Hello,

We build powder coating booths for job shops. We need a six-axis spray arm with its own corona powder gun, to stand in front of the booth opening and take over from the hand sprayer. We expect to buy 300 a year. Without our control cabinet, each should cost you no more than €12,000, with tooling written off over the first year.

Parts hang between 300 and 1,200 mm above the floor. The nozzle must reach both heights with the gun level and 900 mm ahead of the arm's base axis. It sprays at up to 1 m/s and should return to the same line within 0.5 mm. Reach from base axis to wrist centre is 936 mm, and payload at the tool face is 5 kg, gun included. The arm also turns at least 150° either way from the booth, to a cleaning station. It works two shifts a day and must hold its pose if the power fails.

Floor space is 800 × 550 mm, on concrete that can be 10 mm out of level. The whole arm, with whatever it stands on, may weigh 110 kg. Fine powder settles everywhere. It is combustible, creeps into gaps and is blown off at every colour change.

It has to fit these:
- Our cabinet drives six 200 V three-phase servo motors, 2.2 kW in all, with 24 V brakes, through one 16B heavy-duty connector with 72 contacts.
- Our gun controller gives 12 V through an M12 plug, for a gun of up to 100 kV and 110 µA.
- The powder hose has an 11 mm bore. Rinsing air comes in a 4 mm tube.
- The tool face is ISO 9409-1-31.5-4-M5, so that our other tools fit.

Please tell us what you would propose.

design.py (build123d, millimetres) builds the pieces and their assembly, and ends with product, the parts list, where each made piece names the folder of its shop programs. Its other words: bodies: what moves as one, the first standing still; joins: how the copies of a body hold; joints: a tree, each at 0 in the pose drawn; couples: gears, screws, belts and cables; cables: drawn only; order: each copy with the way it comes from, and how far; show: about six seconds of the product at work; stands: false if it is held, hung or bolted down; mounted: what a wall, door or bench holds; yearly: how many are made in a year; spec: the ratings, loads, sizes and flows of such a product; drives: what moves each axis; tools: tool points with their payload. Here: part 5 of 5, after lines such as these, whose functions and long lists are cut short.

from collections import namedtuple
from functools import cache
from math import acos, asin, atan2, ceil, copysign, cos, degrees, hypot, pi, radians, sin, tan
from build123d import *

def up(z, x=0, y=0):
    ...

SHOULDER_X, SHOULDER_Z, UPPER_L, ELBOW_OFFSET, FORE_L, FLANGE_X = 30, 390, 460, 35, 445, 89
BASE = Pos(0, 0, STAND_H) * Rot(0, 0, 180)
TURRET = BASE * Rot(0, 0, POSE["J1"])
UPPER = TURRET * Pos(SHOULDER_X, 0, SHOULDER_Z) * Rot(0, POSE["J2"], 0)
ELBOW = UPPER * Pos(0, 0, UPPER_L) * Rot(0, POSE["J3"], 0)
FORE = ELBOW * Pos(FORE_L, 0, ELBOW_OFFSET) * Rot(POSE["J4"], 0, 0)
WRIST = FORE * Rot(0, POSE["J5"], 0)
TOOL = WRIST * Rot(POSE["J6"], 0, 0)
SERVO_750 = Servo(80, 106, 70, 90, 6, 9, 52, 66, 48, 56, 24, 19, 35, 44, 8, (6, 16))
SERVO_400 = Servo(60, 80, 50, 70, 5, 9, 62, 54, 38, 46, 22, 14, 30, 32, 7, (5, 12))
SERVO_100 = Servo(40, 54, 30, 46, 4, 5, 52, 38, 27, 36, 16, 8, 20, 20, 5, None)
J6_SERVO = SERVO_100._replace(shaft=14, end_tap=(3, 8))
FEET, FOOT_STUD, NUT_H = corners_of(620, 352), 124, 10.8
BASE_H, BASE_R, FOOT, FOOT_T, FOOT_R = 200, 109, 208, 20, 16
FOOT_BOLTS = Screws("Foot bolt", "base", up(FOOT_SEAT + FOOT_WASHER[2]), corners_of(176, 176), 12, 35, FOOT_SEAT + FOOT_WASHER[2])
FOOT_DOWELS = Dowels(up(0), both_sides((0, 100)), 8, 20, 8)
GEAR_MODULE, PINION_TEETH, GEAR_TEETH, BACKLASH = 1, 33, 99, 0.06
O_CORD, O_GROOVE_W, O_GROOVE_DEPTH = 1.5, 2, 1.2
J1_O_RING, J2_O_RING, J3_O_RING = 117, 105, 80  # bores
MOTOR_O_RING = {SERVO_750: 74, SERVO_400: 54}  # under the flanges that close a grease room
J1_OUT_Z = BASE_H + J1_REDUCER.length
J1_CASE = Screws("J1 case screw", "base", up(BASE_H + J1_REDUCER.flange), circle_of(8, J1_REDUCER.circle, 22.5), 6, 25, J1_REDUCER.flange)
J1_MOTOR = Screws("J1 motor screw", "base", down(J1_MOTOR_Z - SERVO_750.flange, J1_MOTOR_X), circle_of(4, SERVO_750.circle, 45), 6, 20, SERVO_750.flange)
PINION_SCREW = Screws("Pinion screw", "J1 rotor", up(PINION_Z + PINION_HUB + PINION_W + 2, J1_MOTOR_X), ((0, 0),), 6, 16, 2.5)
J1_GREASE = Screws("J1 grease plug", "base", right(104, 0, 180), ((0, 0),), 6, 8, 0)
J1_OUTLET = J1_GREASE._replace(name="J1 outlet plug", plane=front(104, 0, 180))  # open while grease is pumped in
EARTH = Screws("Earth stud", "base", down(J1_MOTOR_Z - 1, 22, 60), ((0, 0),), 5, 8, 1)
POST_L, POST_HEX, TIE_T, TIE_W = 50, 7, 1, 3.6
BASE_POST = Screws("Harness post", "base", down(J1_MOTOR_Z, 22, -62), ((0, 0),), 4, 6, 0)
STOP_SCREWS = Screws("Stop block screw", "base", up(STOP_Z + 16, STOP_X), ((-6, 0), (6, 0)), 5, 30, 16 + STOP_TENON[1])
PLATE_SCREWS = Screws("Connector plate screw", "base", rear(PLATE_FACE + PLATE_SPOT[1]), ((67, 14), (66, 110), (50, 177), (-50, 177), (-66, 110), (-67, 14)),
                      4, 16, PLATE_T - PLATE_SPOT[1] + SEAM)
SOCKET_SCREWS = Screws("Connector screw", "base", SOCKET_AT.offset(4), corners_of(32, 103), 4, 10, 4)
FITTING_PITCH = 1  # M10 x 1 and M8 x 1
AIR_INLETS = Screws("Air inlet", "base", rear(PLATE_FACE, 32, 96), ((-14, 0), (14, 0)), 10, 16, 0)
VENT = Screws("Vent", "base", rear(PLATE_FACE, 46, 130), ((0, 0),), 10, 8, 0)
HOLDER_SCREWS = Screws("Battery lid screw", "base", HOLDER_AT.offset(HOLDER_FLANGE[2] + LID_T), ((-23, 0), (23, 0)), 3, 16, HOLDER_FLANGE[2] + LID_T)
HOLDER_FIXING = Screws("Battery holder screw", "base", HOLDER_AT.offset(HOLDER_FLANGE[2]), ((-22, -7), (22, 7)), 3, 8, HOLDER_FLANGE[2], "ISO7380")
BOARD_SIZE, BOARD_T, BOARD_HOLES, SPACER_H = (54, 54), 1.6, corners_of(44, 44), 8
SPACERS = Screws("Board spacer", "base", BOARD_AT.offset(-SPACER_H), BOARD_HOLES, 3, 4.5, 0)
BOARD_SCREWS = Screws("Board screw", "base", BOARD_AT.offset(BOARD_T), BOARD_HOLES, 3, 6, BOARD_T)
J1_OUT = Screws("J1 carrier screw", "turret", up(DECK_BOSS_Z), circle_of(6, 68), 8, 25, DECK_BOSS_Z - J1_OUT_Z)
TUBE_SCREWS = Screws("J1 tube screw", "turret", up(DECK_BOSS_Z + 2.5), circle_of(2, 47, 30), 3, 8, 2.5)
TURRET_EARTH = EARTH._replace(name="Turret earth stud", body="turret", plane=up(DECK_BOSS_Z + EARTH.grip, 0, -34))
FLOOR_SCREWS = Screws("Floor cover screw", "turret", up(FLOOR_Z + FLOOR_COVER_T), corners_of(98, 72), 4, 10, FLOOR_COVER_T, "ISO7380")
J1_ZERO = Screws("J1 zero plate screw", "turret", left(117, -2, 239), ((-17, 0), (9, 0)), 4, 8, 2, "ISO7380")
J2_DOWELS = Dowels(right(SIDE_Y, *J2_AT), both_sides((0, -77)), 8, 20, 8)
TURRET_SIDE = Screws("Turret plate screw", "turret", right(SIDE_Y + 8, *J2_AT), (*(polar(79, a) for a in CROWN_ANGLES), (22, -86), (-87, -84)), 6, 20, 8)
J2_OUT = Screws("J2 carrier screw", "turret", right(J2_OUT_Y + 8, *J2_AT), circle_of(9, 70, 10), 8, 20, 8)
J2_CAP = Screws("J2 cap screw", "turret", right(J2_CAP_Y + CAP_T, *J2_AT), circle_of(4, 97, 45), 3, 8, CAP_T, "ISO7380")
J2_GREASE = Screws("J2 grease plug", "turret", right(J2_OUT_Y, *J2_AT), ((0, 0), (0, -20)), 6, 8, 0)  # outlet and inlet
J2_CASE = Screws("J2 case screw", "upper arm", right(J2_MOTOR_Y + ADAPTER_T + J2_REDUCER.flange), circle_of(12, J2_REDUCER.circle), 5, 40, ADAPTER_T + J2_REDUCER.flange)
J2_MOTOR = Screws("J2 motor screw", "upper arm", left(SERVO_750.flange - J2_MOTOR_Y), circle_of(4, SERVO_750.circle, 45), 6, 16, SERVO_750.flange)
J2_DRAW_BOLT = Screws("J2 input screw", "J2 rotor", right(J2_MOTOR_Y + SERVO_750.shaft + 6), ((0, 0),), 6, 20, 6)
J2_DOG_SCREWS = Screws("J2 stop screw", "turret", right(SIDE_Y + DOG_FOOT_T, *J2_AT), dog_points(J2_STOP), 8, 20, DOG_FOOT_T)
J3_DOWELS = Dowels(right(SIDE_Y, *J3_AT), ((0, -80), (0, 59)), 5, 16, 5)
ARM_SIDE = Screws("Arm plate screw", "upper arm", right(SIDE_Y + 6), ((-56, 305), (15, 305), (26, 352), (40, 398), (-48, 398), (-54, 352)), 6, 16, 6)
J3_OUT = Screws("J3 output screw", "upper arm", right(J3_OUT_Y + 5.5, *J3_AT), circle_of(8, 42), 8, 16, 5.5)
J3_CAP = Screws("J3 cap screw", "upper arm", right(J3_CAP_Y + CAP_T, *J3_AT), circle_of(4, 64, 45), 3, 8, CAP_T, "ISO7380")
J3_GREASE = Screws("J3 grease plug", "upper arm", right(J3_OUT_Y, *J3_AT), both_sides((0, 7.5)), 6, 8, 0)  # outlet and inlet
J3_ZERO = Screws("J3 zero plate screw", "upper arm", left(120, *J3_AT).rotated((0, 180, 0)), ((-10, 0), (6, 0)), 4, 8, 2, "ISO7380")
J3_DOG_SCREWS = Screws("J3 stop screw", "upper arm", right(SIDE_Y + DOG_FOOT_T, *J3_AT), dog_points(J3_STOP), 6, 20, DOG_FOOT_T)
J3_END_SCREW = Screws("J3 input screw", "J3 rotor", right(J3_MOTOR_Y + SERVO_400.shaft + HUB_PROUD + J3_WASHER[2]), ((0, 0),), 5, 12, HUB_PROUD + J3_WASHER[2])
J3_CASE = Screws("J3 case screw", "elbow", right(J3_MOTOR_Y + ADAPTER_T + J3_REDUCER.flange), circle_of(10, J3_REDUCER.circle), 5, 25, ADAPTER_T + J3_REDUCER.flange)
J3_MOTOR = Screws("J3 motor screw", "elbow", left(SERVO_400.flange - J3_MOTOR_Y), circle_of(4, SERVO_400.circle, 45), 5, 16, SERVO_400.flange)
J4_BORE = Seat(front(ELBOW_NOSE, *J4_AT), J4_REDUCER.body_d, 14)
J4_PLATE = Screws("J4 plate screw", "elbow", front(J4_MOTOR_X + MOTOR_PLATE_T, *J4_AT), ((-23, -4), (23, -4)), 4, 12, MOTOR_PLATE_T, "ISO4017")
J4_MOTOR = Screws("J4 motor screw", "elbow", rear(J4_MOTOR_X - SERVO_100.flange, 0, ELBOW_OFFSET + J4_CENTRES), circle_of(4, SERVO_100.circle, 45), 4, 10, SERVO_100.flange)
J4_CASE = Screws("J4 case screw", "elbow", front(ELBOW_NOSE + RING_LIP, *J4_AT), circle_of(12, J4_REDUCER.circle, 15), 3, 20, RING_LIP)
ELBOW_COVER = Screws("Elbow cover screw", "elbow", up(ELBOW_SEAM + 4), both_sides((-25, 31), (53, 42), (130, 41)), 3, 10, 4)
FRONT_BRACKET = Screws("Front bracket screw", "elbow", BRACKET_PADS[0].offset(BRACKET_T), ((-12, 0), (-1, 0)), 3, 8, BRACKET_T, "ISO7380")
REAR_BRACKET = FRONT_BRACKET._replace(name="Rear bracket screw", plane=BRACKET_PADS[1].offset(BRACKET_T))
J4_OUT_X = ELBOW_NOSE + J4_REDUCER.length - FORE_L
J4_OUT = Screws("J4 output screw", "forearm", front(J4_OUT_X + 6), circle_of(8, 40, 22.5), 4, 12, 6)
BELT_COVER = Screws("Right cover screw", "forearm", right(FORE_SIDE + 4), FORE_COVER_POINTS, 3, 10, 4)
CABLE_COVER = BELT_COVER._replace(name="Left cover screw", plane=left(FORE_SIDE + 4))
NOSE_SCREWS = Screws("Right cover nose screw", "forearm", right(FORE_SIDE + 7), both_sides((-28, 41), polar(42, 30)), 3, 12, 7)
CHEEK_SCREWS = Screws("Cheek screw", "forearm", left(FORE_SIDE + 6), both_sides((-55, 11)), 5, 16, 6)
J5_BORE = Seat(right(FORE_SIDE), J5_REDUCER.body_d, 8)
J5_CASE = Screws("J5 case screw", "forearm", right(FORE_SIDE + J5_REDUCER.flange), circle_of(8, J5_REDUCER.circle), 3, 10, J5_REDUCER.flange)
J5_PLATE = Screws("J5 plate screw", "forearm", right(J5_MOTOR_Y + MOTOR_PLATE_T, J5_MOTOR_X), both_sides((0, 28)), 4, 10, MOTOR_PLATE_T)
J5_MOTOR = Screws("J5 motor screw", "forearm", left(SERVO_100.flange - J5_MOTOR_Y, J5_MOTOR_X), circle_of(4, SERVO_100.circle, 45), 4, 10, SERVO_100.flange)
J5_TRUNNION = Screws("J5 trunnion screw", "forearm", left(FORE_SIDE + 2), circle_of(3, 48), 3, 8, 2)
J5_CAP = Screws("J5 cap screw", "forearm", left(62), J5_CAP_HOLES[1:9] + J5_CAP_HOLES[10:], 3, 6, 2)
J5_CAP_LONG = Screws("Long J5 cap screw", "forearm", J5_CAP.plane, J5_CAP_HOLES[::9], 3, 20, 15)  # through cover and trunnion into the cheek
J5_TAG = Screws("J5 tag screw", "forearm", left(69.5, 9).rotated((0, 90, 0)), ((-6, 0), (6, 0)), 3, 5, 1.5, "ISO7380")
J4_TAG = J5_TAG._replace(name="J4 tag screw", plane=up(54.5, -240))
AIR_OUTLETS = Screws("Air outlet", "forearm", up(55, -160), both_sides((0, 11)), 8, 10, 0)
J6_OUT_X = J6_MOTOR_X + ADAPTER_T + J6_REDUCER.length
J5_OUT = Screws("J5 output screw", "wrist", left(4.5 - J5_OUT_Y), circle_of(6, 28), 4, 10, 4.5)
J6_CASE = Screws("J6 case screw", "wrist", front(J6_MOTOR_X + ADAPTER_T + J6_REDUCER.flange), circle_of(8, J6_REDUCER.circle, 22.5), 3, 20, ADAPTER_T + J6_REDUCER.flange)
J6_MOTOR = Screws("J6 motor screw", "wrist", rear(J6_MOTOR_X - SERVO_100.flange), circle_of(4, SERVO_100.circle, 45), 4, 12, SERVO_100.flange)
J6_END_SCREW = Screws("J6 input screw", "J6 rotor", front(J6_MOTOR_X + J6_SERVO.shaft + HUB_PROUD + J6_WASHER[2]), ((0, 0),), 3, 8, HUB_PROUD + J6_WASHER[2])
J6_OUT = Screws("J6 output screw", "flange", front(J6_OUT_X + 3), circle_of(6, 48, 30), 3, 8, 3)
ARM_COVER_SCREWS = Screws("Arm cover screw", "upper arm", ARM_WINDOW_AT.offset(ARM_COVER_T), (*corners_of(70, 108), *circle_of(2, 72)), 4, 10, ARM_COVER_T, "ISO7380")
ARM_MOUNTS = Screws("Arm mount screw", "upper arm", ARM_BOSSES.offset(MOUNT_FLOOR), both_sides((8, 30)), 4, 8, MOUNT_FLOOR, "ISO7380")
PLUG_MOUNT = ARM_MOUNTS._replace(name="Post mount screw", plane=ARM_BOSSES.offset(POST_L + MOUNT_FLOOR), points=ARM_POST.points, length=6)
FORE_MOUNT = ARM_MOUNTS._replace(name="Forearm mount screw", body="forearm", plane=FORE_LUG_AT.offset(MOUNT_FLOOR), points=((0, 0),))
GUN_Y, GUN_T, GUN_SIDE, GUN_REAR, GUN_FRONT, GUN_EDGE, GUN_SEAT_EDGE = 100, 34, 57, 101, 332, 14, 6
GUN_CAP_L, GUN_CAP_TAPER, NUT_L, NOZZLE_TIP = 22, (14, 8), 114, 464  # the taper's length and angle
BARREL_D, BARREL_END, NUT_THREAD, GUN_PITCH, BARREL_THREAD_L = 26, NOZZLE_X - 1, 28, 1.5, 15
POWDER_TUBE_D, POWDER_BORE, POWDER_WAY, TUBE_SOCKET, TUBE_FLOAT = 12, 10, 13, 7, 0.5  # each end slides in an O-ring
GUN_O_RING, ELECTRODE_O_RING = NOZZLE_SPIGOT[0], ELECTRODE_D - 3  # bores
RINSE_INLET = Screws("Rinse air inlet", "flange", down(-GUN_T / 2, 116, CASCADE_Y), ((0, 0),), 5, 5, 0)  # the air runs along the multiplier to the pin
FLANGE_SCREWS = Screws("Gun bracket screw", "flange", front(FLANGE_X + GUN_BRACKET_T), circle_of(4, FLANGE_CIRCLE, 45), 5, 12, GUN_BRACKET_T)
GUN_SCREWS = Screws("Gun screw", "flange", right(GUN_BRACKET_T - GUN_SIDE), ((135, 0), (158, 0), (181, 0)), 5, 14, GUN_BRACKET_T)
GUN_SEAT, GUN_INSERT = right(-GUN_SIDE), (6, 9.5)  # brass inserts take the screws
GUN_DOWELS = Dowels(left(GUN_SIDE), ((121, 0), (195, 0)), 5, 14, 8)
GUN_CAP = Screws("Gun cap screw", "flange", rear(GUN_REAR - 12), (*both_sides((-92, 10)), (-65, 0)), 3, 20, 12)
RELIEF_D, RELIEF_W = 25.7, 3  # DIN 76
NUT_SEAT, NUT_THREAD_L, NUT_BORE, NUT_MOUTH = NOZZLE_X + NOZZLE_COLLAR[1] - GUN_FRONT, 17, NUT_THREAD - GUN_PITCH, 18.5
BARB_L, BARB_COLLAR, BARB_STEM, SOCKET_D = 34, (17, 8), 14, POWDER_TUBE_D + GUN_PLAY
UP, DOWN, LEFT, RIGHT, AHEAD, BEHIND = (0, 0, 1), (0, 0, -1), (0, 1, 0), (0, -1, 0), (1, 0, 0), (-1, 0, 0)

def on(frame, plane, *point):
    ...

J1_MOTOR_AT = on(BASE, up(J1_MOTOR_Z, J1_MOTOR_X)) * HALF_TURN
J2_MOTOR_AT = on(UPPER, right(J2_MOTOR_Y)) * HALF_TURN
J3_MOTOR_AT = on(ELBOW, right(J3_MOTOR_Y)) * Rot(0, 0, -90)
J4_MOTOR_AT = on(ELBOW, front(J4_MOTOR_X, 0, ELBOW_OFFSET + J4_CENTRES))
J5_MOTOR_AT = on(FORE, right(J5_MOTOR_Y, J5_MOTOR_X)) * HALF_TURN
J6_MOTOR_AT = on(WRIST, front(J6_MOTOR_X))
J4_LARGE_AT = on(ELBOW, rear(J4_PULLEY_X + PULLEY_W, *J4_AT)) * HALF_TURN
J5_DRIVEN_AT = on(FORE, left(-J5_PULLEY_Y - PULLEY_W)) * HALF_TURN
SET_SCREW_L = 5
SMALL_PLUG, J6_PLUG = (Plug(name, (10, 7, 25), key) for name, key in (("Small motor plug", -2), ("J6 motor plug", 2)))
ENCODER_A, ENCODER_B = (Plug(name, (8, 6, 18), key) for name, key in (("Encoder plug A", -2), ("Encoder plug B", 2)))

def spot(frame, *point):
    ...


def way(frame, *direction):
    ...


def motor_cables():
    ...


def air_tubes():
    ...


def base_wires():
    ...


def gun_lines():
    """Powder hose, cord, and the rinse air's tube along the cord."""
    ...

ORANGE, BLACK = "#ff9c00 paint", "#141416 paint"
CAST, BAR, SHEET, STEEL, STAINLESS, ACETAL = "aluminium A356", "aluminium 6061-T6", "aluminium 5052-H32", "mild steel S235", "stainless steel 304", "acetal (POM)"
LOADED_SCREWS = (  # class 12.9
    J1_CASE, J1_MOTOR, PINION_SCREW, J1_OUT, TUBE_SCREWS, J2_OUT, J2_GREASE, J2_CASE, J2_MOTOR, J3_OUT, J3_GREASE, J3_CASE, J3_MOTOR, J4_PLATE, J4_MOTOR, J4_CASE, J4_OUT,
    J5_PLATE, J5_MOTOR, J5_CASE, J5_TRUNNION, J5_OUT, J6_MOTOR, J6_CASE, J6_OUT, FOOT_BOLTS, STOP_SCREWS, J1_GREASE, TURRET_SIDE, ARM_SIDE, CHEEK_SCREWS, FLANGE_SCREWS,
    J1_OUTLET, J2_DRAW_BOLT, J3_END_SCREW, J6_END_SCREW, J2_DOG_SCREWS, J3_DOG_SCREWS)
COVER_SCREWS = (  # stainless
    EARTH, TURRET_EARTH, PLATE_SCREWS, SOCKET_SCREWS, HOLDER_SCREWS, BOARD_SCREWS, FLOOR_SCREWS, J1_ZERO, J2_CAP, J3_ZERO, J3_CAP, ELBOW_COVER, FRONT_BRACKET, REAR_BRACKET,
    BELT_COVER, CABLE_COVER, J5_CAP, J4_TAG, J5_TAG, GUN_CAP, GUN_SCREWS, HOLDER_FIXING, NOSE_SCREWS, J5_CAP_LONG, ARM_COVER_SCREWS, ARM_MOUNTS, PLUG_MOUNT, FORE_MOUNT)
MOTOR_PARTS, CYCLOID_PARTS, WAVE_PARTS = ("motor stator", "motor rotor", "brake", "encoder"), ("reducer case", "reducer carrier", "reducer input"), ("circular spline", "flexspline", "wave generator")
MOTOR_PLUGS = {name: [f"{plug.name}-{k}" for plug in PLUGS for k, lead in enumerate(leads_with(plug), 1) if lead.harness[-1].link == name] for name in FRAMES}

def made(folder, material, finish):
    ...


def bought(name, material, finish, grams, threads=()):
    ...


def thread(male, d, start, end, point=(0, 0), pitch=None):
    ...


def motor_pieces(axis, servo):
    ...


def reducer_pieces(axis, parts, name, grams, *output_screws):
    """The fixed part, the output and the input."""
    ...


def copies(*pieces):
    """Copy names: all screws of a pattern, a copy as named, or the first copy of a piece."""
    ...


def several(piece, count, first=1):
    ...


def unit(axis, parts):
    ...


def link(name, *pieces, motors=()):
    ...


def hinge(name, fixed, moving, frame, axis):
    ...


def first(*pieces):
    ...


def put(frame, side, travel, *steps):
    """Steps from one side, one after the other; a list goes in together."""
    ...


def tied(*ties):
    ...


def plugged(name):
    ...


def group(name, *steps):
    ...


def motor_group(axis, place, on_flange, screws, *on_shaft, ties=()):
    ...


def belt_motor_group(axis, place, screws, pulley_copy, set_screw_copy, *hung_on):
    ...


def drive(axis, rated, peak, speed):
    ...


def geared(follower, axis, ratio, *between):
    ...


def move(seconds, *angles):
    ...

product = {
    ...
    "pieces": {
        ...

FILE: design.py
        "Gun body": {**made("gun_body", ACETAL, "#ff7a10 plastic"),
                     "threads": [{"male": True, "d": NUT_THREAD, "pitch": GUN_PITCH, "from": [GUN_FRONT + RELIEF_W, GUN_Y, 0], "to": [GUN_FRONT + BARREL_THREAD_L, GUN_Y, 0]}]},
        "Powder tube": made("powder_tube", "PTFE", "white plastic"),
        "Hose barb": made("hose_barb", BAR, "aluminium"),
        "Gun cap": made("gun_cap", ACETAL, "black plastic"),
        "Nozzle": made("nozzle", "PTFE", "white plastic"),
        "Gun nut": {**made("gun_nut", ACETAL, "#2c2f33 plastic"), "threads": [thread(False, NUT_THREAD, 0.5, NUT_THREAD_L, pitch=GUN_PITCH)]},
        "Arm cover": made("arm_cover", SHEET, ORANGE),
        "J2 cable guide": made("j2_cable_guide", "PA6", "black plastic"),
        "J3 cable guide": made("j3_cable_guide", "PA6", "black plastic"),
        "J5 cable guide": made("j5_cable_guide", "PA6", "black plastic"),

        **motor_pieces("J1", SERVO_750), **motor_pieces("J2", SERVO_750), **motor_pieces("J3", SERVO_400),
        **motor_pieces("J4", SERVO_100), **motor_pieces("J5", SERVO_100), **motor_pieces("J6", J6_SERVO),
        **reducer_pieces("J1", CYCLOID_PARTS, "hollow cycloidal reducer 27:1, 98 N m, sealed, with paired angular contact bearings, 147 across, bore 41", (2100, 2200, 300), J1_OUT),
        **reducer_pieces("J2", CYCLOID_PARTS, "cycloidal reducer 81:1, 245 N m, sealed, with paired angular contact bearings (RV-25N class)", (1500, 2100, 200), J2_OUT, J2_GREASE),
        **reducer_pieces("J3", WAVE_PARTS, "strain wave reducer CSG-25-80-2UH, size 25, 80:1, with crossed roller bearing", (850, 500, 150), J3_OUT, J3_GREASE),
        **reducer_pieces("J4", ("flexspline", "circular spline", "wave generator"), "hollow strain wave reducer, size 20, 50:1, with crossed roller bearing, bore 25 (SHG-20-50 LW class)", (430, 480, 190), J4_OUT),
        **reducer_pieces("J5", WAVE_PARTS, "flat strain wave reducer with input shaft, size 17, 50:1, with crossed roller bearing", (230, 130, 60), J5_OUT),
        **reducer_pieces("J6", WAVE_PARTS, "strain wave reducer, size 14, 50:1, with crossed roller bearing", (240, 200, 50), J6_OUT),
        "J2 bearing outer ring": bought("ball bearing 6820-2RS, 100 x 125 x 13", "steel", "steel", 200),
        "J2 bearing inner ring": bought("ball bearing 6820-2RS, 100 x 125 x 13", "steel", "steel", 110),
        "J3 bearing outer ring": bought("ball bearing 6816-2RS, 80 x 100 x 10", "steel", "steel", 100),
        "J3 bearing inner ring": bought("ball bearing 6816-2RS, 80 x 100 x 10", "steel", "steel", 50),
        "J5 bearing outer ring": bought("ball bearing 6807-2RS, 35 x 47 x 7", "steel", "steel", 19),
        "J5 bearing inner ring": bought("ball bearing 6807-2RS, 35 x 47 x 7", "steel", "steel", 10),
        "J1 tube seal": bought("radial lip seal 40 x 52 x 7", "rubber NBR", "black rubber", 10),
        "J2 seal": bought("radial lip seal 112 x 135 x 12", "rubber NBR", "black rubber", 65),  # this seal and the next are sized to order for their reducers
        "J3 seal": bought("radial lip seal 86 x 108 x 10", "rubber NBR", "black rubber", 45),
        "Sealing cap": bought("sealing cap DIN 443, 50 x 7", "steel", "zinc steel", 33),
        **{f"{place} O-ring": {"bought": f"ORING {d}x{O_CORD}"} for place, d in (
            ("J1", J1_O_RING), ("J2", J2_O_RING), ("J3", J3_O_RING), ("Motor", MOTOR_O_RING[SERVO_750]), ("J3 motor", MOTOR_O_RING[SERVO_400]),
            ("Gun", GUN_O_RING), ("Tube", POWDER_TUBE_D), ("Electrode", ELECTRODE_O_RING))},
        "J4 belt": bought("toothed belt HTD 165-3M-6, 3 mm pitch", "rubber", "black rubber", 2),
        "J5 belt": bought("toothed belt HTD 360-3M-6, 3 mm pitch", "rubber", "black rubber", 5),
        "Levelling foot": bought("levelling foot M12 with floor anchor holes", "steel", "zinc steel", 480, [thread(True, 12, FOOT_STUD, 24)]),
        "Robot socket": bought("heavy-duty connector 16B, bulkhead housing with keyed 72-pole insert, 250 V 10 A", "aluminium", "#8d9092 paint", 260),
        "Robot plug": bought("heavy-duty connector 16B, plug hood with two locking levers and gland, 250 V 10 A", "aluminium", "#8d9092 paint", 380),
        "Air inlet": bought("bulkhead push-in fitting M10 x 1 for 4 mm tube, with blanking plug", "brass", "chrome", 24, [thread(True, AIR_INLETS.size, 0, -AIR_INLETS.length, pitch=FITTING_PITCH)]),
        "Air outlet": bought("bulkhead swivel elbow fitting M8 x 1 for 4 mm tube", "PBT", "black plastic", 9, [thread(True, AIR_OUTLETS.size, 0, -AIR_OUTLETS.length, pitch=FITTING_PITCH)]),
        "Vent": bought("membrane vent M10 x 1", "PA6", "black plastic", 2, [thread(True, VENT.size, 0, -VENT.length, pitch=FITTING_PITCH)]),
        "Backup cell": bought("encoder backup cell ER14505 3.6 V, with leads and in-line plug", "steel", "blue plastic", 19),
        "Board spacer": bought("hexagon spacer M3 x 8, male and female", "brass", "brass", 1.4, [thread(True, 3, 0, -SPACERS.length), thread(False, 3, SPACER_H, SPACER_H - 6)]),
        "Earth lug": bought("right-angle ring terminal M5", "copper", "tin", 1),
        "Harness post": bought("hexagon spacer M4 x 50, male and female", "steel", "zinc steel", 10, [thread(True, 4, 0, -BASE_POST.length), thread(False, 4, POST_L, POST_L - 6)]),
        **{f"{place} tie": bought("cable tie 3.6 x 150", "PA6", "black plastic", 0.6) for place in ("Base", "Turret", "Arm", "J2 plug", "Elbow", "Forearm", "J6 lead")},
        **{f"{place} tie": bought("cable tie 3.6 x 290, heat stabilised", "PA6", "black plastic", 1) for place in ("J3 motor", "J6 motor", "J6 brake")},
        "Tie mount": bought("cable tie mount 16 x 11 x 7, with 4.5 hole", "PA6", "black plastic", 0.8),
        "Voltage multiplier": bought("potted voltage multiplier 12 V to 100 kV 110 uA, with series resistor, contact ring and M12 socket", "epoxy", "black plastic", 110, [thread(True, 12, -GUN_CAP_L, -GUN_CAP_L - 9, pitch=1)]),
        "Electrode": bought("air-rinsed corona electrode 100 kV in its holder, with series resistor and sprung contact", "PTFE", "white plastic", 90),
        "Rinse air inlet": bought("push-in elbow fitting M5 for 4 mm tube", "PBT", "black plastic", 3, [thread(True, RINSE_INLET.size, 0, -RINSE_INLET.length)]),
        "Rinse air coupling": bought("push-in coupling plug for 4 mm tube", "PBT", "black plastic", 3),
        "Large motor plug": bought("keyed and latched in-line connector, 6 poles at 4.2 mm, 600 V 9 A, plug and receptacle", "PA6", "white plastic", 6),
        **{plug.name: bought(f"keyed and latched in-line connector, 6 poles at 3 mm, coding {coding}, 250 V 5 A, plug and receptacle", "PA6", "black plastic", 3)
           for plug, coding in ((SMALL_PLUG, "A"), (J6_PLUG, "B"))},
        **{plug.name: bought(f"keyed and latched in-line signal connector, 8 poles at 1.5 mm, coding {coding}, 50 V 2 A, plug and receptacle", "PA6", "green plastic", 1.5)
           for plug, coding in ((ENCODER_A, "A"), (ENCODER_B, "B"))},
        "Gun plug": bought("M12 cable plug with strain relief", "PA6", "black plastic", 12, [thread(False, 12, 0, 9, pitch=1)]),
        "Hose plug": bought("powder hose coupling plug 11/16", ACETAL, "black plastic", 25),
        "Pinion washer": bought("washer DIN 440 M6, 22 x 2", "steel", "zinc steel", 5),
        "J3 input washer": bought("washer DIN 440 M5, 18 x 2", "steel", "zinc steel", 3.6),
        "J6 input washer": bought("large washer M3, 12 x 1", "steel", "zinc steel", 0.8),
        "Foot nut": {"bought": "ISO4032 M12"},
        "Foot washer": bought("washer ISO 7092 M12, 20 x 2", "steel", "blackened steel", 3),
        **{f"{axis} set screw": {"bought": f"ISO4026 M3x{SET_SCREW_L} with thread lock"} for axis in ("J4", "J5")},
        "Gun insert": {"bought": f"INSERT M{GUN_SCREWS.size}x{GUN_INSERT[1]}"},
        **{f"{place} dowel": {"bought": f"ISO2338 {pins.d}x{pins.length}"} for place, pins in (("Foot", FOOT_DOWELS), ("J2", J2_DOWELS), ("J3", J3_DOWELS), ("Gun", GUN_DOWELS))},
        "Flange dowel": {"bought": "ISO2338 5x10"},
        **{s.name: {"bought": f"{s.head} M{s.size}x{s.length} with thread lock"} for s in LOADED_SCREWS},
        **{s.name: {"bought": f"{s.head} M{s.size}x{s.length} A2 with thread lock", "material": STAINLESS, "finish": "stainless steel"} for s in COVER_SCREWS},
    },
    "bodies": {
        **link("base", "Base"),
        **link("turret", "Turret", "J1 reducer carrier", "J1 cable tube", "Turret tie", "Earth lug-2", "Floor cover", "J1 zero plate", "J2 bearing outer ring", "J2 seal", "J2 stop dog",
               *several("J2 dowel", 2), "Turret side plate", "J2 cap", "J2 reducer carrier"),
        **link("upper arm", "Upper arm", "J2 reducer case", "J2 adapter", "J2 O-ring", "J2 trunnion", "J2 bearing inner ring", *several("J2 stop buffer", 2), "J3 zero plate", "J3 bearing outer ring",
               "Motor O-ring-2", "J3 seal", "J3 stop dog", *several("J3 dowel", 2), "Arm side plate", "J3 cap", "J3 flexspline", "J2 cable guide", *several("Tie mount", 3),
               *several("Arm tie", 2), "Harness post-4", "J2 plug tie", "Arm cover", *MOTOR_PLUGS["upper arm"], motors=["J2"]),
        **link("elbow", "Elbow housing", "J3 circular spline", "J3 adapter", "J3 O-ring", "J3 trunnion", "J3 bearing inner ring", *several("J3 stop buffer", 2), "J4 motor plate", "J4 belt",
               "J3 motor O-ring", "Harness post-2", "Elbow tie", "J4 flexspline", "J4 ring", "Elbow gasket", "Elbow cover", *several("Zero bracket", 2),
               "J3 cable guide", "J3 motor tie", *MOTOR_PLUGS["elbow"], motors=["J3", "J4"]),
        **link("forearm", "Forearm", "J4 circular spline", "J4 cable tube", "Sealing cap", "J5 motor plate", "J5 belt", "J5 circular spline", "J5 trunnion", "J5 bearing inner ring",
               "Harness post-3", "Forearm tie", *several("Forearm gasket", 2), "Right forearm cover", "Left forearm cover", "J5 cap", *several("Zero tag", 2), AIR_OUTLETS,
               "J5 cable guide", "Tie mount-4", "J6 lead tie", *MOTOR_PLUGS["forearm"], motors=["J5"]),
        **link("wrist", "Wrist body", "J5 bearing outer ring", "J5 flexspline", "J6 adapter", "J6 circular spline", "J6 motor tie", "J6 brake tie", motors=["J6"]),
        **link("flange", "Tool flange", "J6 flexspline", "Flange dowel", "Gun bracket", "Gun body", "Voltage multiplier", "Powder tube", "Hose barb", "Gun cap",
               *several("Gun insert", 3), *several("Gun dowel", 2), RINSE_INLET, *several("Gun O-ring", 2), *several("Tube O-ring", 3), "Electrode O-ring", "Electrode", "Nozzle", "Gun nut", "Gun plug"),
        **link("J1 input", "J1 reducer input", "J1 centre gear"),
        **link("J1 rotor", "J1 motor rotor", "J1 pinion", "Pinion washer"),
        **link("J2 rotor", "J2 motor rotor", "J2 reducer input"),
        **link("J3 rotor", "J3 motor rotor", "J3 wave generator", "J3 input washer"),
        **link("J4 input", "J4 wave generator", "J4 large pulley", "J4 set screw-2"),
        **link("J4 rotor", "J4 motor rotor", "J4 small pulley", "J4 set screw-1"),
        **link("J5 input", "J5 wave generator", "J5 pulley-2", "J5 set screw-2"),
        **link("J5 rotor", "J5 motor rotor", "J5 pulley-1", "J5 set screw-1"),
        **link("J6 rotor", "J6 motor rotor", "J6 wave generator", "J6 input washer"),
    },
    # Side plates, caps, floor cover, arm cover and J6 adapter are screwed down on flange sealant; thread lock seals the through holes and grease plugs
    "joins": [[*copies(a, b), how] for a, b, how in (
        *((wall, plate, "weld") for wall in several("Stand side", 2) + several("Stand end", 2) for plate in ("Stand sole", "Stand top")),  # MIG fillets
        *((pad_copy, "J1 stop block", "glue") for pad_copy in several("J1 stop buffer", 2)),
        *((buffer, "Upper arm", "glue") for buffer in several("J2 stop buffer", 2)),
        *((buffer, "Elbow housing", "glue") for buffer in several("J3 stop buffer", 2)),
        ("J1 tube seal", "Base", "press"), ("J1 centre gear", "J1 reducer input", "press"), ("Robot plug", "Robot socket", "snap"),
        ("J2 bearing outer ring", "Turret", "glue"), *((piece, "Turret", "press") for piece in ("J2 seal", *several("J2 dowel", 2))),
        *((piece, "Upper arm", "press") for piece in ("J2 trunnion", "J3 bearing outer ring", "J3 seal", *several("J3 dowel", 2))),
        *((pin, "Stand top", "press") for pin in several("Foot dowel", 2)), *((pin, "Gun bracket", "press") for pin in several("Gun dowel", 2)),
        *((bush, "Gun body", "press") for bush in several("Gun insert", 3)),
        ("J3 trunnion", "Elbow housing", "press"), ("J4 cable tube", "Forearm", "press"), ("Sealing cap", "Forearm", "press"),
        ("Base tie", "Harness post-1", "tie"), ("Turret tie", "J1 cable tube", "tie"), ("Elbow tie", "Harness post-2", "tie"), ("Forearm tie", "Harness post-3", "tie"),
        *((tie, mount_copy, "tie") for tie, mount_copy in zip((*several("Arm tie", 2), "J2 plug tie", "J6 lead tie"), several("Tie mount", 4))),
        ("J3 motor tie", "J3 brake", "tie"), ("J6 motor tie", "J6 motor stator", "tie"), ("J6 brake tie", "J6 brake", "tie"),
        *((f"{axis} cable guide", f"{axis} trunnion", "glue") for axis in ("J2", "J3", "J5")),
        ("J5 bearing outer ring", "Wrist body", "press"), ("Flange dowel", "Tool flange", "press"))],
    "joints": [
        hinge("J1", "base", "turret", on(TURRET, up(J1_OUT_Z)), UP),
        hinge("J2", "turret", "upper arm", UPPER, LEFT),
        hinge("J3", "upper arm", "elbow", ELBOW, LEFT),
        hinge("J4", "elbow", "forearm", FORE * Pos(J4_OUT_X, 0, 0), AHEAD),
        hinge("J5", "forearm", "wrist", WRIST, LEFT),
        hinge("J6", "wrist", "flange", TOOL * Pos(J6_OUT_X, 0, 0), AHEAD),
        hinge("J1 input", "base", "J1 input", on(BASE, up(BASE_H)), UP),
        hinge("J1 rotor", "base", "J1 rotor", J1_MOTOR_AT, UP),
        hinge("J2 rotor", "upper arm", "J2 rotor", J2_MOTOR_AT, UP),
        hinge("J3 rotor", "elbow", "J3 rotor", J3_MOTOR_AT, UP),
        hinge("J4 input", "elbow", "J4 input", on(ELBOW, J4_BORE.plane), UP),
        hinge("J4 rotor", "elbow", "J4 rotor", J4_MOTOR_AT, UP),
        hinge("J5 input", "forearm", "J5 input", on(FORE, J5_BORE.plane), UP),
        hinge("J5 rotor", "forearm", "J5 rotor", J5_MOTOR_AT, UP),
        hinge("J6 rotor", "wrist", "J6 rotor", J6_MOTOR_AT, UP),
    ],
    "couples": [
        geared("J1 input", "J1", -27, "J1 reducer input", "J1 reducer carrier"),
        {"follows": "J1 rotor", "drive": "J1 input", "ratio": -GEAR_TEETH / PINION_TEETH, "between": copies("J1 pinion", "J1 centre gear")},
        geared("J2 rotor", "J2", -81, "J2 reducer input", "J2 reducer carrier"),
        geared("J3 rotor", "J3", -80, "J3 wave generator", "J3 flexspline"),
        geared("J4 input", "J4", 51, "J4 wave generator", "J4 circular spline"),  # the circular spline is the output
        {"follows": "J4 rotor", "drive": "J4 input", "between": copies("J4 small pulley", "J4 large pulley"), "belt": "J4 belt-1"},
        geared("J5 input", "J5", 50, "J5 wave generator", "J5 flexspline"),
        {"follows": "J5 rotor", "drive": "J5 input", "between": several("J5 pulley", 2), "belt": "J5 belt-1"},
        geared("J6 rotor", "J6", -50, "J6 wave generator", "J6 flexspline"),
    ],
    # None is above its reducer's rating or its motor's torque through the gearing, at 85% for the cycloidal and 70% for the strain wave reducers.
    "drives": [drive("J1", 98, 245, 237), drive("J2", 164, 400, 267), drive("J3", 71, 170, 370), drive("J4", 17, 40, 337), drive("J5", 11, 25, 600), drive("J6", 7, 18, 588)],
    "tools": [{"on": "Tool flange-1", "at": list(spot(TOOL, FLANGE_X, 0, 0)), "payload_kg": 5}],
    # Rails, all from the cabinet through the robot socket unless another source is named:
    #   Motor power, 200 V three-phase, one servo drive each: J1 and J2 4.8 A (14 peak), J3 2.8 A (8.5), J4 to J6 1.1 A (3.3). Orange cables, each with an earth core.
    #     Cores: 0.75 mm2 in the 8 mm cables of J1 and J2, 0.5 in the 7 mm one of J3, 0.25 in the 5 mm ones.
    #     J1 and J2 take two 10 A contacts a phase; 68 of the 72 contacts are used. Each motor's two flying leads end in latched plugs:
    #     power and encoder plugs are of different families, and two of one family in one room have different codings.
    #   Brakes, 24 V from six relay outputs, 0.3 to 0.5 A each: a pair in each orange cable. The cabinet's stop circuit cuts drives and brakes.
    #   Encoders, 5 V 0.15 A each and an RS-485 pair to their drive: green cables, with a third pair for the backup.
    #   Backup, 3.6 V 0.4 mA from two cells through the board's diodes to the socket's insert, where the six backup pairs are joined.
    #   Protective earth: yellow wires from the insert to the studs in base and turret; the other links through their motors.
    #   User air: two blue tubes, rear plate to forearm, plugged while unused.
    #   Gun, 12 V 1 A from the gun controller: black cord to the multiplier, 100 kV 110 uA on through its resistor and contact ring to the electrode.
    #     The hose is antistatic; its strand earths the barb. A black tube brings the electrode's rinse air.
    "cables": [*motor_cables(), *air_tubes(), *base_wires(), *gun_lines()],
    # The harness is laid and tied in the base from below, on the bench; turret and J1 tube are threaded over its free end.
    # It is drawn through each link and pressed into the guide's slots before that link's motor goes home; its crimped contacts are then latched into their plugs.
    # The flying leads of J2 and J6 go ahead of their motors, and are drawn taut through the arm's window and the J5 trunnion.
    "order": [
        first(*several("Levelling foot", 4)), *put(BASE, UP, 100, several("Foot nut", 4)),
        group("stand", first("Stand sole"), *put(BASE, UP, 120, several("Stand side", 2), several("Stand end", 2), "Stand top")),
        *put(BASE, UP, 100, "@stand", several("Foot nut", 4, 5), several("Foot dowel", 2)),

        group("J1 reducer", first(*unit("J1", CYCLOID_PARTS)), *put(BASE, DOWN, 30, "J1 centre gear")),
        group("J1 motor", first(*unit("J1", MOTOR_PARTS)), *put(BASE, UP, 50, "Motor O-ring-1", "J1 pinion", "Pinion washer", PINION_SCREW)),
        group("base", first("Base"), *put(BASE, UP, 80, "J1 tube seal", "J1 O-ring", "@J1 reducer", J1_CASE),
              *put(BASE, DOWN, 220, "@J1 motor", J1_MOTOR, "Earth lug-1", EARTH, "Harness post-1"), *tied("Base tie"), *put(BASE, RIGHT, 30, J1_GREASE), *put(BASE, AHEAD, 30, J1_OUTLET)),
        *put(BASE, UP, 260, "@base", several("Foot washer", 4), FOOT_BOLTS, "Turret", J1_OUT), *put(BASE, UP, 340, "J1 cable tube", TUBE_SCREWS, "Earth lug-2", TURRET_EARTH),
        *tied("Turret tie"), *put(BASE, UP, 340, "Floor cover", FLOOR_SCREWS),

        *put(TURRET, RIGHT, 200, ["J2 bearing outer ring", "J2 bearing inner ring"]),
        group("upper arm", first("Upper arm"), *put(UPPER, RIGHT, 180, several("J2 stop buffer", 2), ["J3 bearing outer ring", "J3 bearing inner ring"]),
              *put(UPPER, AHEAD, 110, several("Tie mount", 2), ARM_MOUNTS)),
        *put(UPPER, UP, 200, "@upper arm"),
        motor_group("J2", J2_MOTOR_AT, ["Motor O-ring-2", "J2 adapter"], J2_MOTOR, "J2 O-ring", "J2 reducer input", J2_DRAW_BOLT),
        *put(TURRET, RIGHT, 230, "J2 trunnion", "J2 cable guide"), *tied(*several("Arm tie", 2)), *put(TURRET, RIGHT, 230, "@J2 motor", unit("J2", CYCLOID_PARTS[:2]), J2_CASE),
        *put(UPPER, AHEAD, 110, "Harness post-4", "Tie mount-3", PLUG_MOUNT), plugged("upper arm"), *tied("J2 plug tie"),
        *put(TURRET, RIGHT, 80, "J2 seal", "J2 stop dog", J2_DOG_SCREWS, several("J2 dowel", 2), "Turret side plate", J2_OUT, TURRET_SIDE, J2_GREASE, "J2 cap", J2_CAP),

        belt_motor_group("J4", J4_MOTOR_AT, J4_MOTOR, "J4 small pulley", "J4 set screw-1", "J4 belt"),

        group("J4 reducer", first(*unit("J4", WAVE_PARTS)), *put(ELBOW, BEHIND, 30, "J4 large pulley"), *put(J4_LARGE_AT, AHEAD, 40, "J4 set screw-2")),
        group("elbow", first("Elbow housing"), *put(ELBOW, RIGHT, 20, several("J3 stop buffer", 2)),
              {"put": ["Harness post-2"], "path": [list(way(ELBOW, 0, 8, 0)), list(way(ELBOW, -10, 0, 0)), list(way(ELBOW, 0, 0, 100))]}, *put(ELBOW, UP, 100, "@J4 motor"),
              *put(ELBOW, AHEAD, 90, J4_PLATE, "@J4 reducer", "J4 ring", J4_CASE)),  # the belt is then tensioned with a spanner from above
        *put(UPPER, UP, 150, "@elbow"),
        motor_group("J3", J3_MOTOR_AT, ["J3 motor O-ring", "J3 adapter"], J3_MOTOR, "J3 O-ring", "J3 wave generator", "J3 input washer", J3_END_SCREW),
        *put(UPPER, RIGHT, 210, "J3 trunnion", "J3 cable guide", "@J3 motor", unit("J3", WAVE_PARTS[:2]), J3_CASE),
        *put(UPPER, RIGHT, 80, "J3 seal", "J3 stop dog", J3_DOG_SCREWS, several("J3 dowel", 2), "Arm side plate", J3_OUT, ARM_SIDE, J3_GREASE, "J3 cap", J3_CAP),

        *put(FORE, AHEAD, 40, "Forearm"), *put(FORE, AHEAD, 400, J4_OUT, "J4 cable tube", "Sealing cap"), *put(FORE, LEFT, 100, "Harness post-3", "Tie mount-4", FORE_MOUNT),
        group("wrist", first("Wrist body"), *put(WRIST, LEFT, 20, ["J5 bearing outer ring", "J5 bearing inner ring"])),
        *put(FORE, AHEAD, 120, "@wrist"),
        belt_motor_group("J5", J5_MOTOR_AT, J5_MOTOR, "J5 pulley-1", "J5 set screw-1"),
        *put(FORE, RIGHT, 120, unit("J5", WAVE_PARTS), J5_CASE, "@J5 motor", J5_PLATE, "J5 belt", "J5 pulley-2"), *put(J5_DRIVEN_AT, AHEAD, 20, "J5 set screw-2"),
        group("J5 trunnion", first("J5 trunnion"), *put(FORE, RIGHT, 30, "J5 cable guide")), *put(FORE, LEFT, 100, J5_OUT, "@J5 trunnion", J5_TRUNNION),
        motor_group("J6", J6_MOTOR_AT, ["J6 adapter"], J6_MOTOR, "J6 wave generator", "J6 input washer", J6_END_SCREW, ties=["J6 motor tie", "J6 brake tie"]),
        group("tool flange", first("Tool flange"), *put(TOOL, AHEAD, 20, "Flange dowel")),
        *put(WRIST, AHEAD, 130, "@J6 motor", unit("J6", WAVE_PARTS[:2]), J6_CASE, "@tool flange", J6_OUT),

        *tied("J3 motor tie", "Elbow tie", "Forearm tie", "J6 lead tie"), plugged("base"), plugged("elbow"), plugged("forearm"),
        *put(UPPER, AHEAD, 40, "Arm cover", ARM_COVER_SCREWS), *put(FORE, UP, 40, AIR_OUTLETS, "Zero tag-1", J4_TAG),
        *put(FORE, RIGHT, 40, "Forearm gasket-2", "Right forearm cover", BELT_COVER, NOSE_SCREWS),
        *put(FORE, LEFT, 40, "Forearm gasket-1", "Left forearm cover", CABLE_COVER, CHEEK_SCREWS, "J5 cap", J5_CAP, J5_CAP_LONG, "Zero tag-2", J5_TAG),
        *put(ELBOW, UP, 60, "Elbow gasket", "Elbow cover", ELBOW_COVER, several("Zero bracket", 2), FRONT_BRACKET, REAR_BRACKET),
        *put(TURRET, LEFT, 30, "J1 zero plate", J1_ZERO, "J3 zero plate", J3_ZERO),
        group("stop", first("J1 stop block"), *put(BASE, LEFT, 10, "J1 stop buffer-1"), *put(BASE, RIGHT, 10, "J1 stop buffer-2")),
        *put(BASE, UP, 50, "@stop", STOP_SCREWS),
        group("connector plate", first("Connector plate"), *put(BASE, AHEAD, 30, SPACERS, "Backup board", BOARD_SCREWS), *put(BASE, BEHIND, 50, AIR_INLETS, VENT, "Robot socket", SOCKET_SCREWS)),
        *put(BASE, BEHIND, 80, "Connector gasket", "@connector plate", PLATE_SCREWS, "Battery holder", HOLDER_FIXING, several("Backup cell", 2), "Battery lid", HOLDER_SCREWS, "Robot plug"),

        group("electrode", first("Electrode"), *put(TOOL, BEHIND, 10, "Tube O-ring-2"), *put(TOOL, AHEAD, 70, "Gun O-ring-2", "Electrode O-ring")),
        group("multiplier", first("Voltage multiplier"), *put(TOOL, BEHIND, 50, "Gun O-ring-1", "Tube O-ring-3")),
        group("barb", first("Hose barb"), *put(TOOL, AHEAD, 10, "Tube O-ring-1")),
        group("gun bracket", first("Gun bracket"), *put(TOOL, LEFT, 20, several("Gun dowel", 2))),
        group("gun", first("Gun body"), *put(TOOL, RIGHT, 20, several("Gun insert", 3)), *put(TOOL, DOWN, 20, RINSE_INLET), *put(TOOL, AHEAD, 160, "@electrode", "Nozzle", "Gun nut"),
              *put(TOOL, BEHIND, 230, "Powder tube", "@multiplier", "@barb", "Gun cap", GUN_CAP, "Gun plug-1"), *put(TOOL, RIGHT, 100, "@gun bracket", GUN_SCREWS)),
        *put(TOOL, AHEAD, 130, "@gun", FLANGE_SCREWS), *put(BASE, UP, 30, ["Gun plug-2", "Hose plug", "Rinse air coupling"]),
    ],
    "show": [move(1, 25, 2, -2, 0, 0, 0), move(1.4, -25, 2, -2, 0, 0, 0), move(1, -20, 45, -60, -87, 25, 0), move(1.4, 20, 45, -60, 95, 25, -90), move(1.2, 0, 0, 0, 0, 0, 0)],
    "stands": False,
    "mounted": several("Levelling foot", 4),  # anchored to the floor through the feet's two holes
    "spec": {"grams": 53000 + 37000 + 2000 + 1300,
             "volts": 200, "watts": 2200,
             "flows": [{"of": "air", "bar": 0.3, "bore": 2.5,  # carries the powder
                        "in": list(spot(TOOL, GUN_REAR - GUN_CAP_L - BARB_L / 2, GUN_Y, 0)), "out": list(spot(TOOL, NOZZLE_TIP - 9, GUN_Y, 3))}]},
}
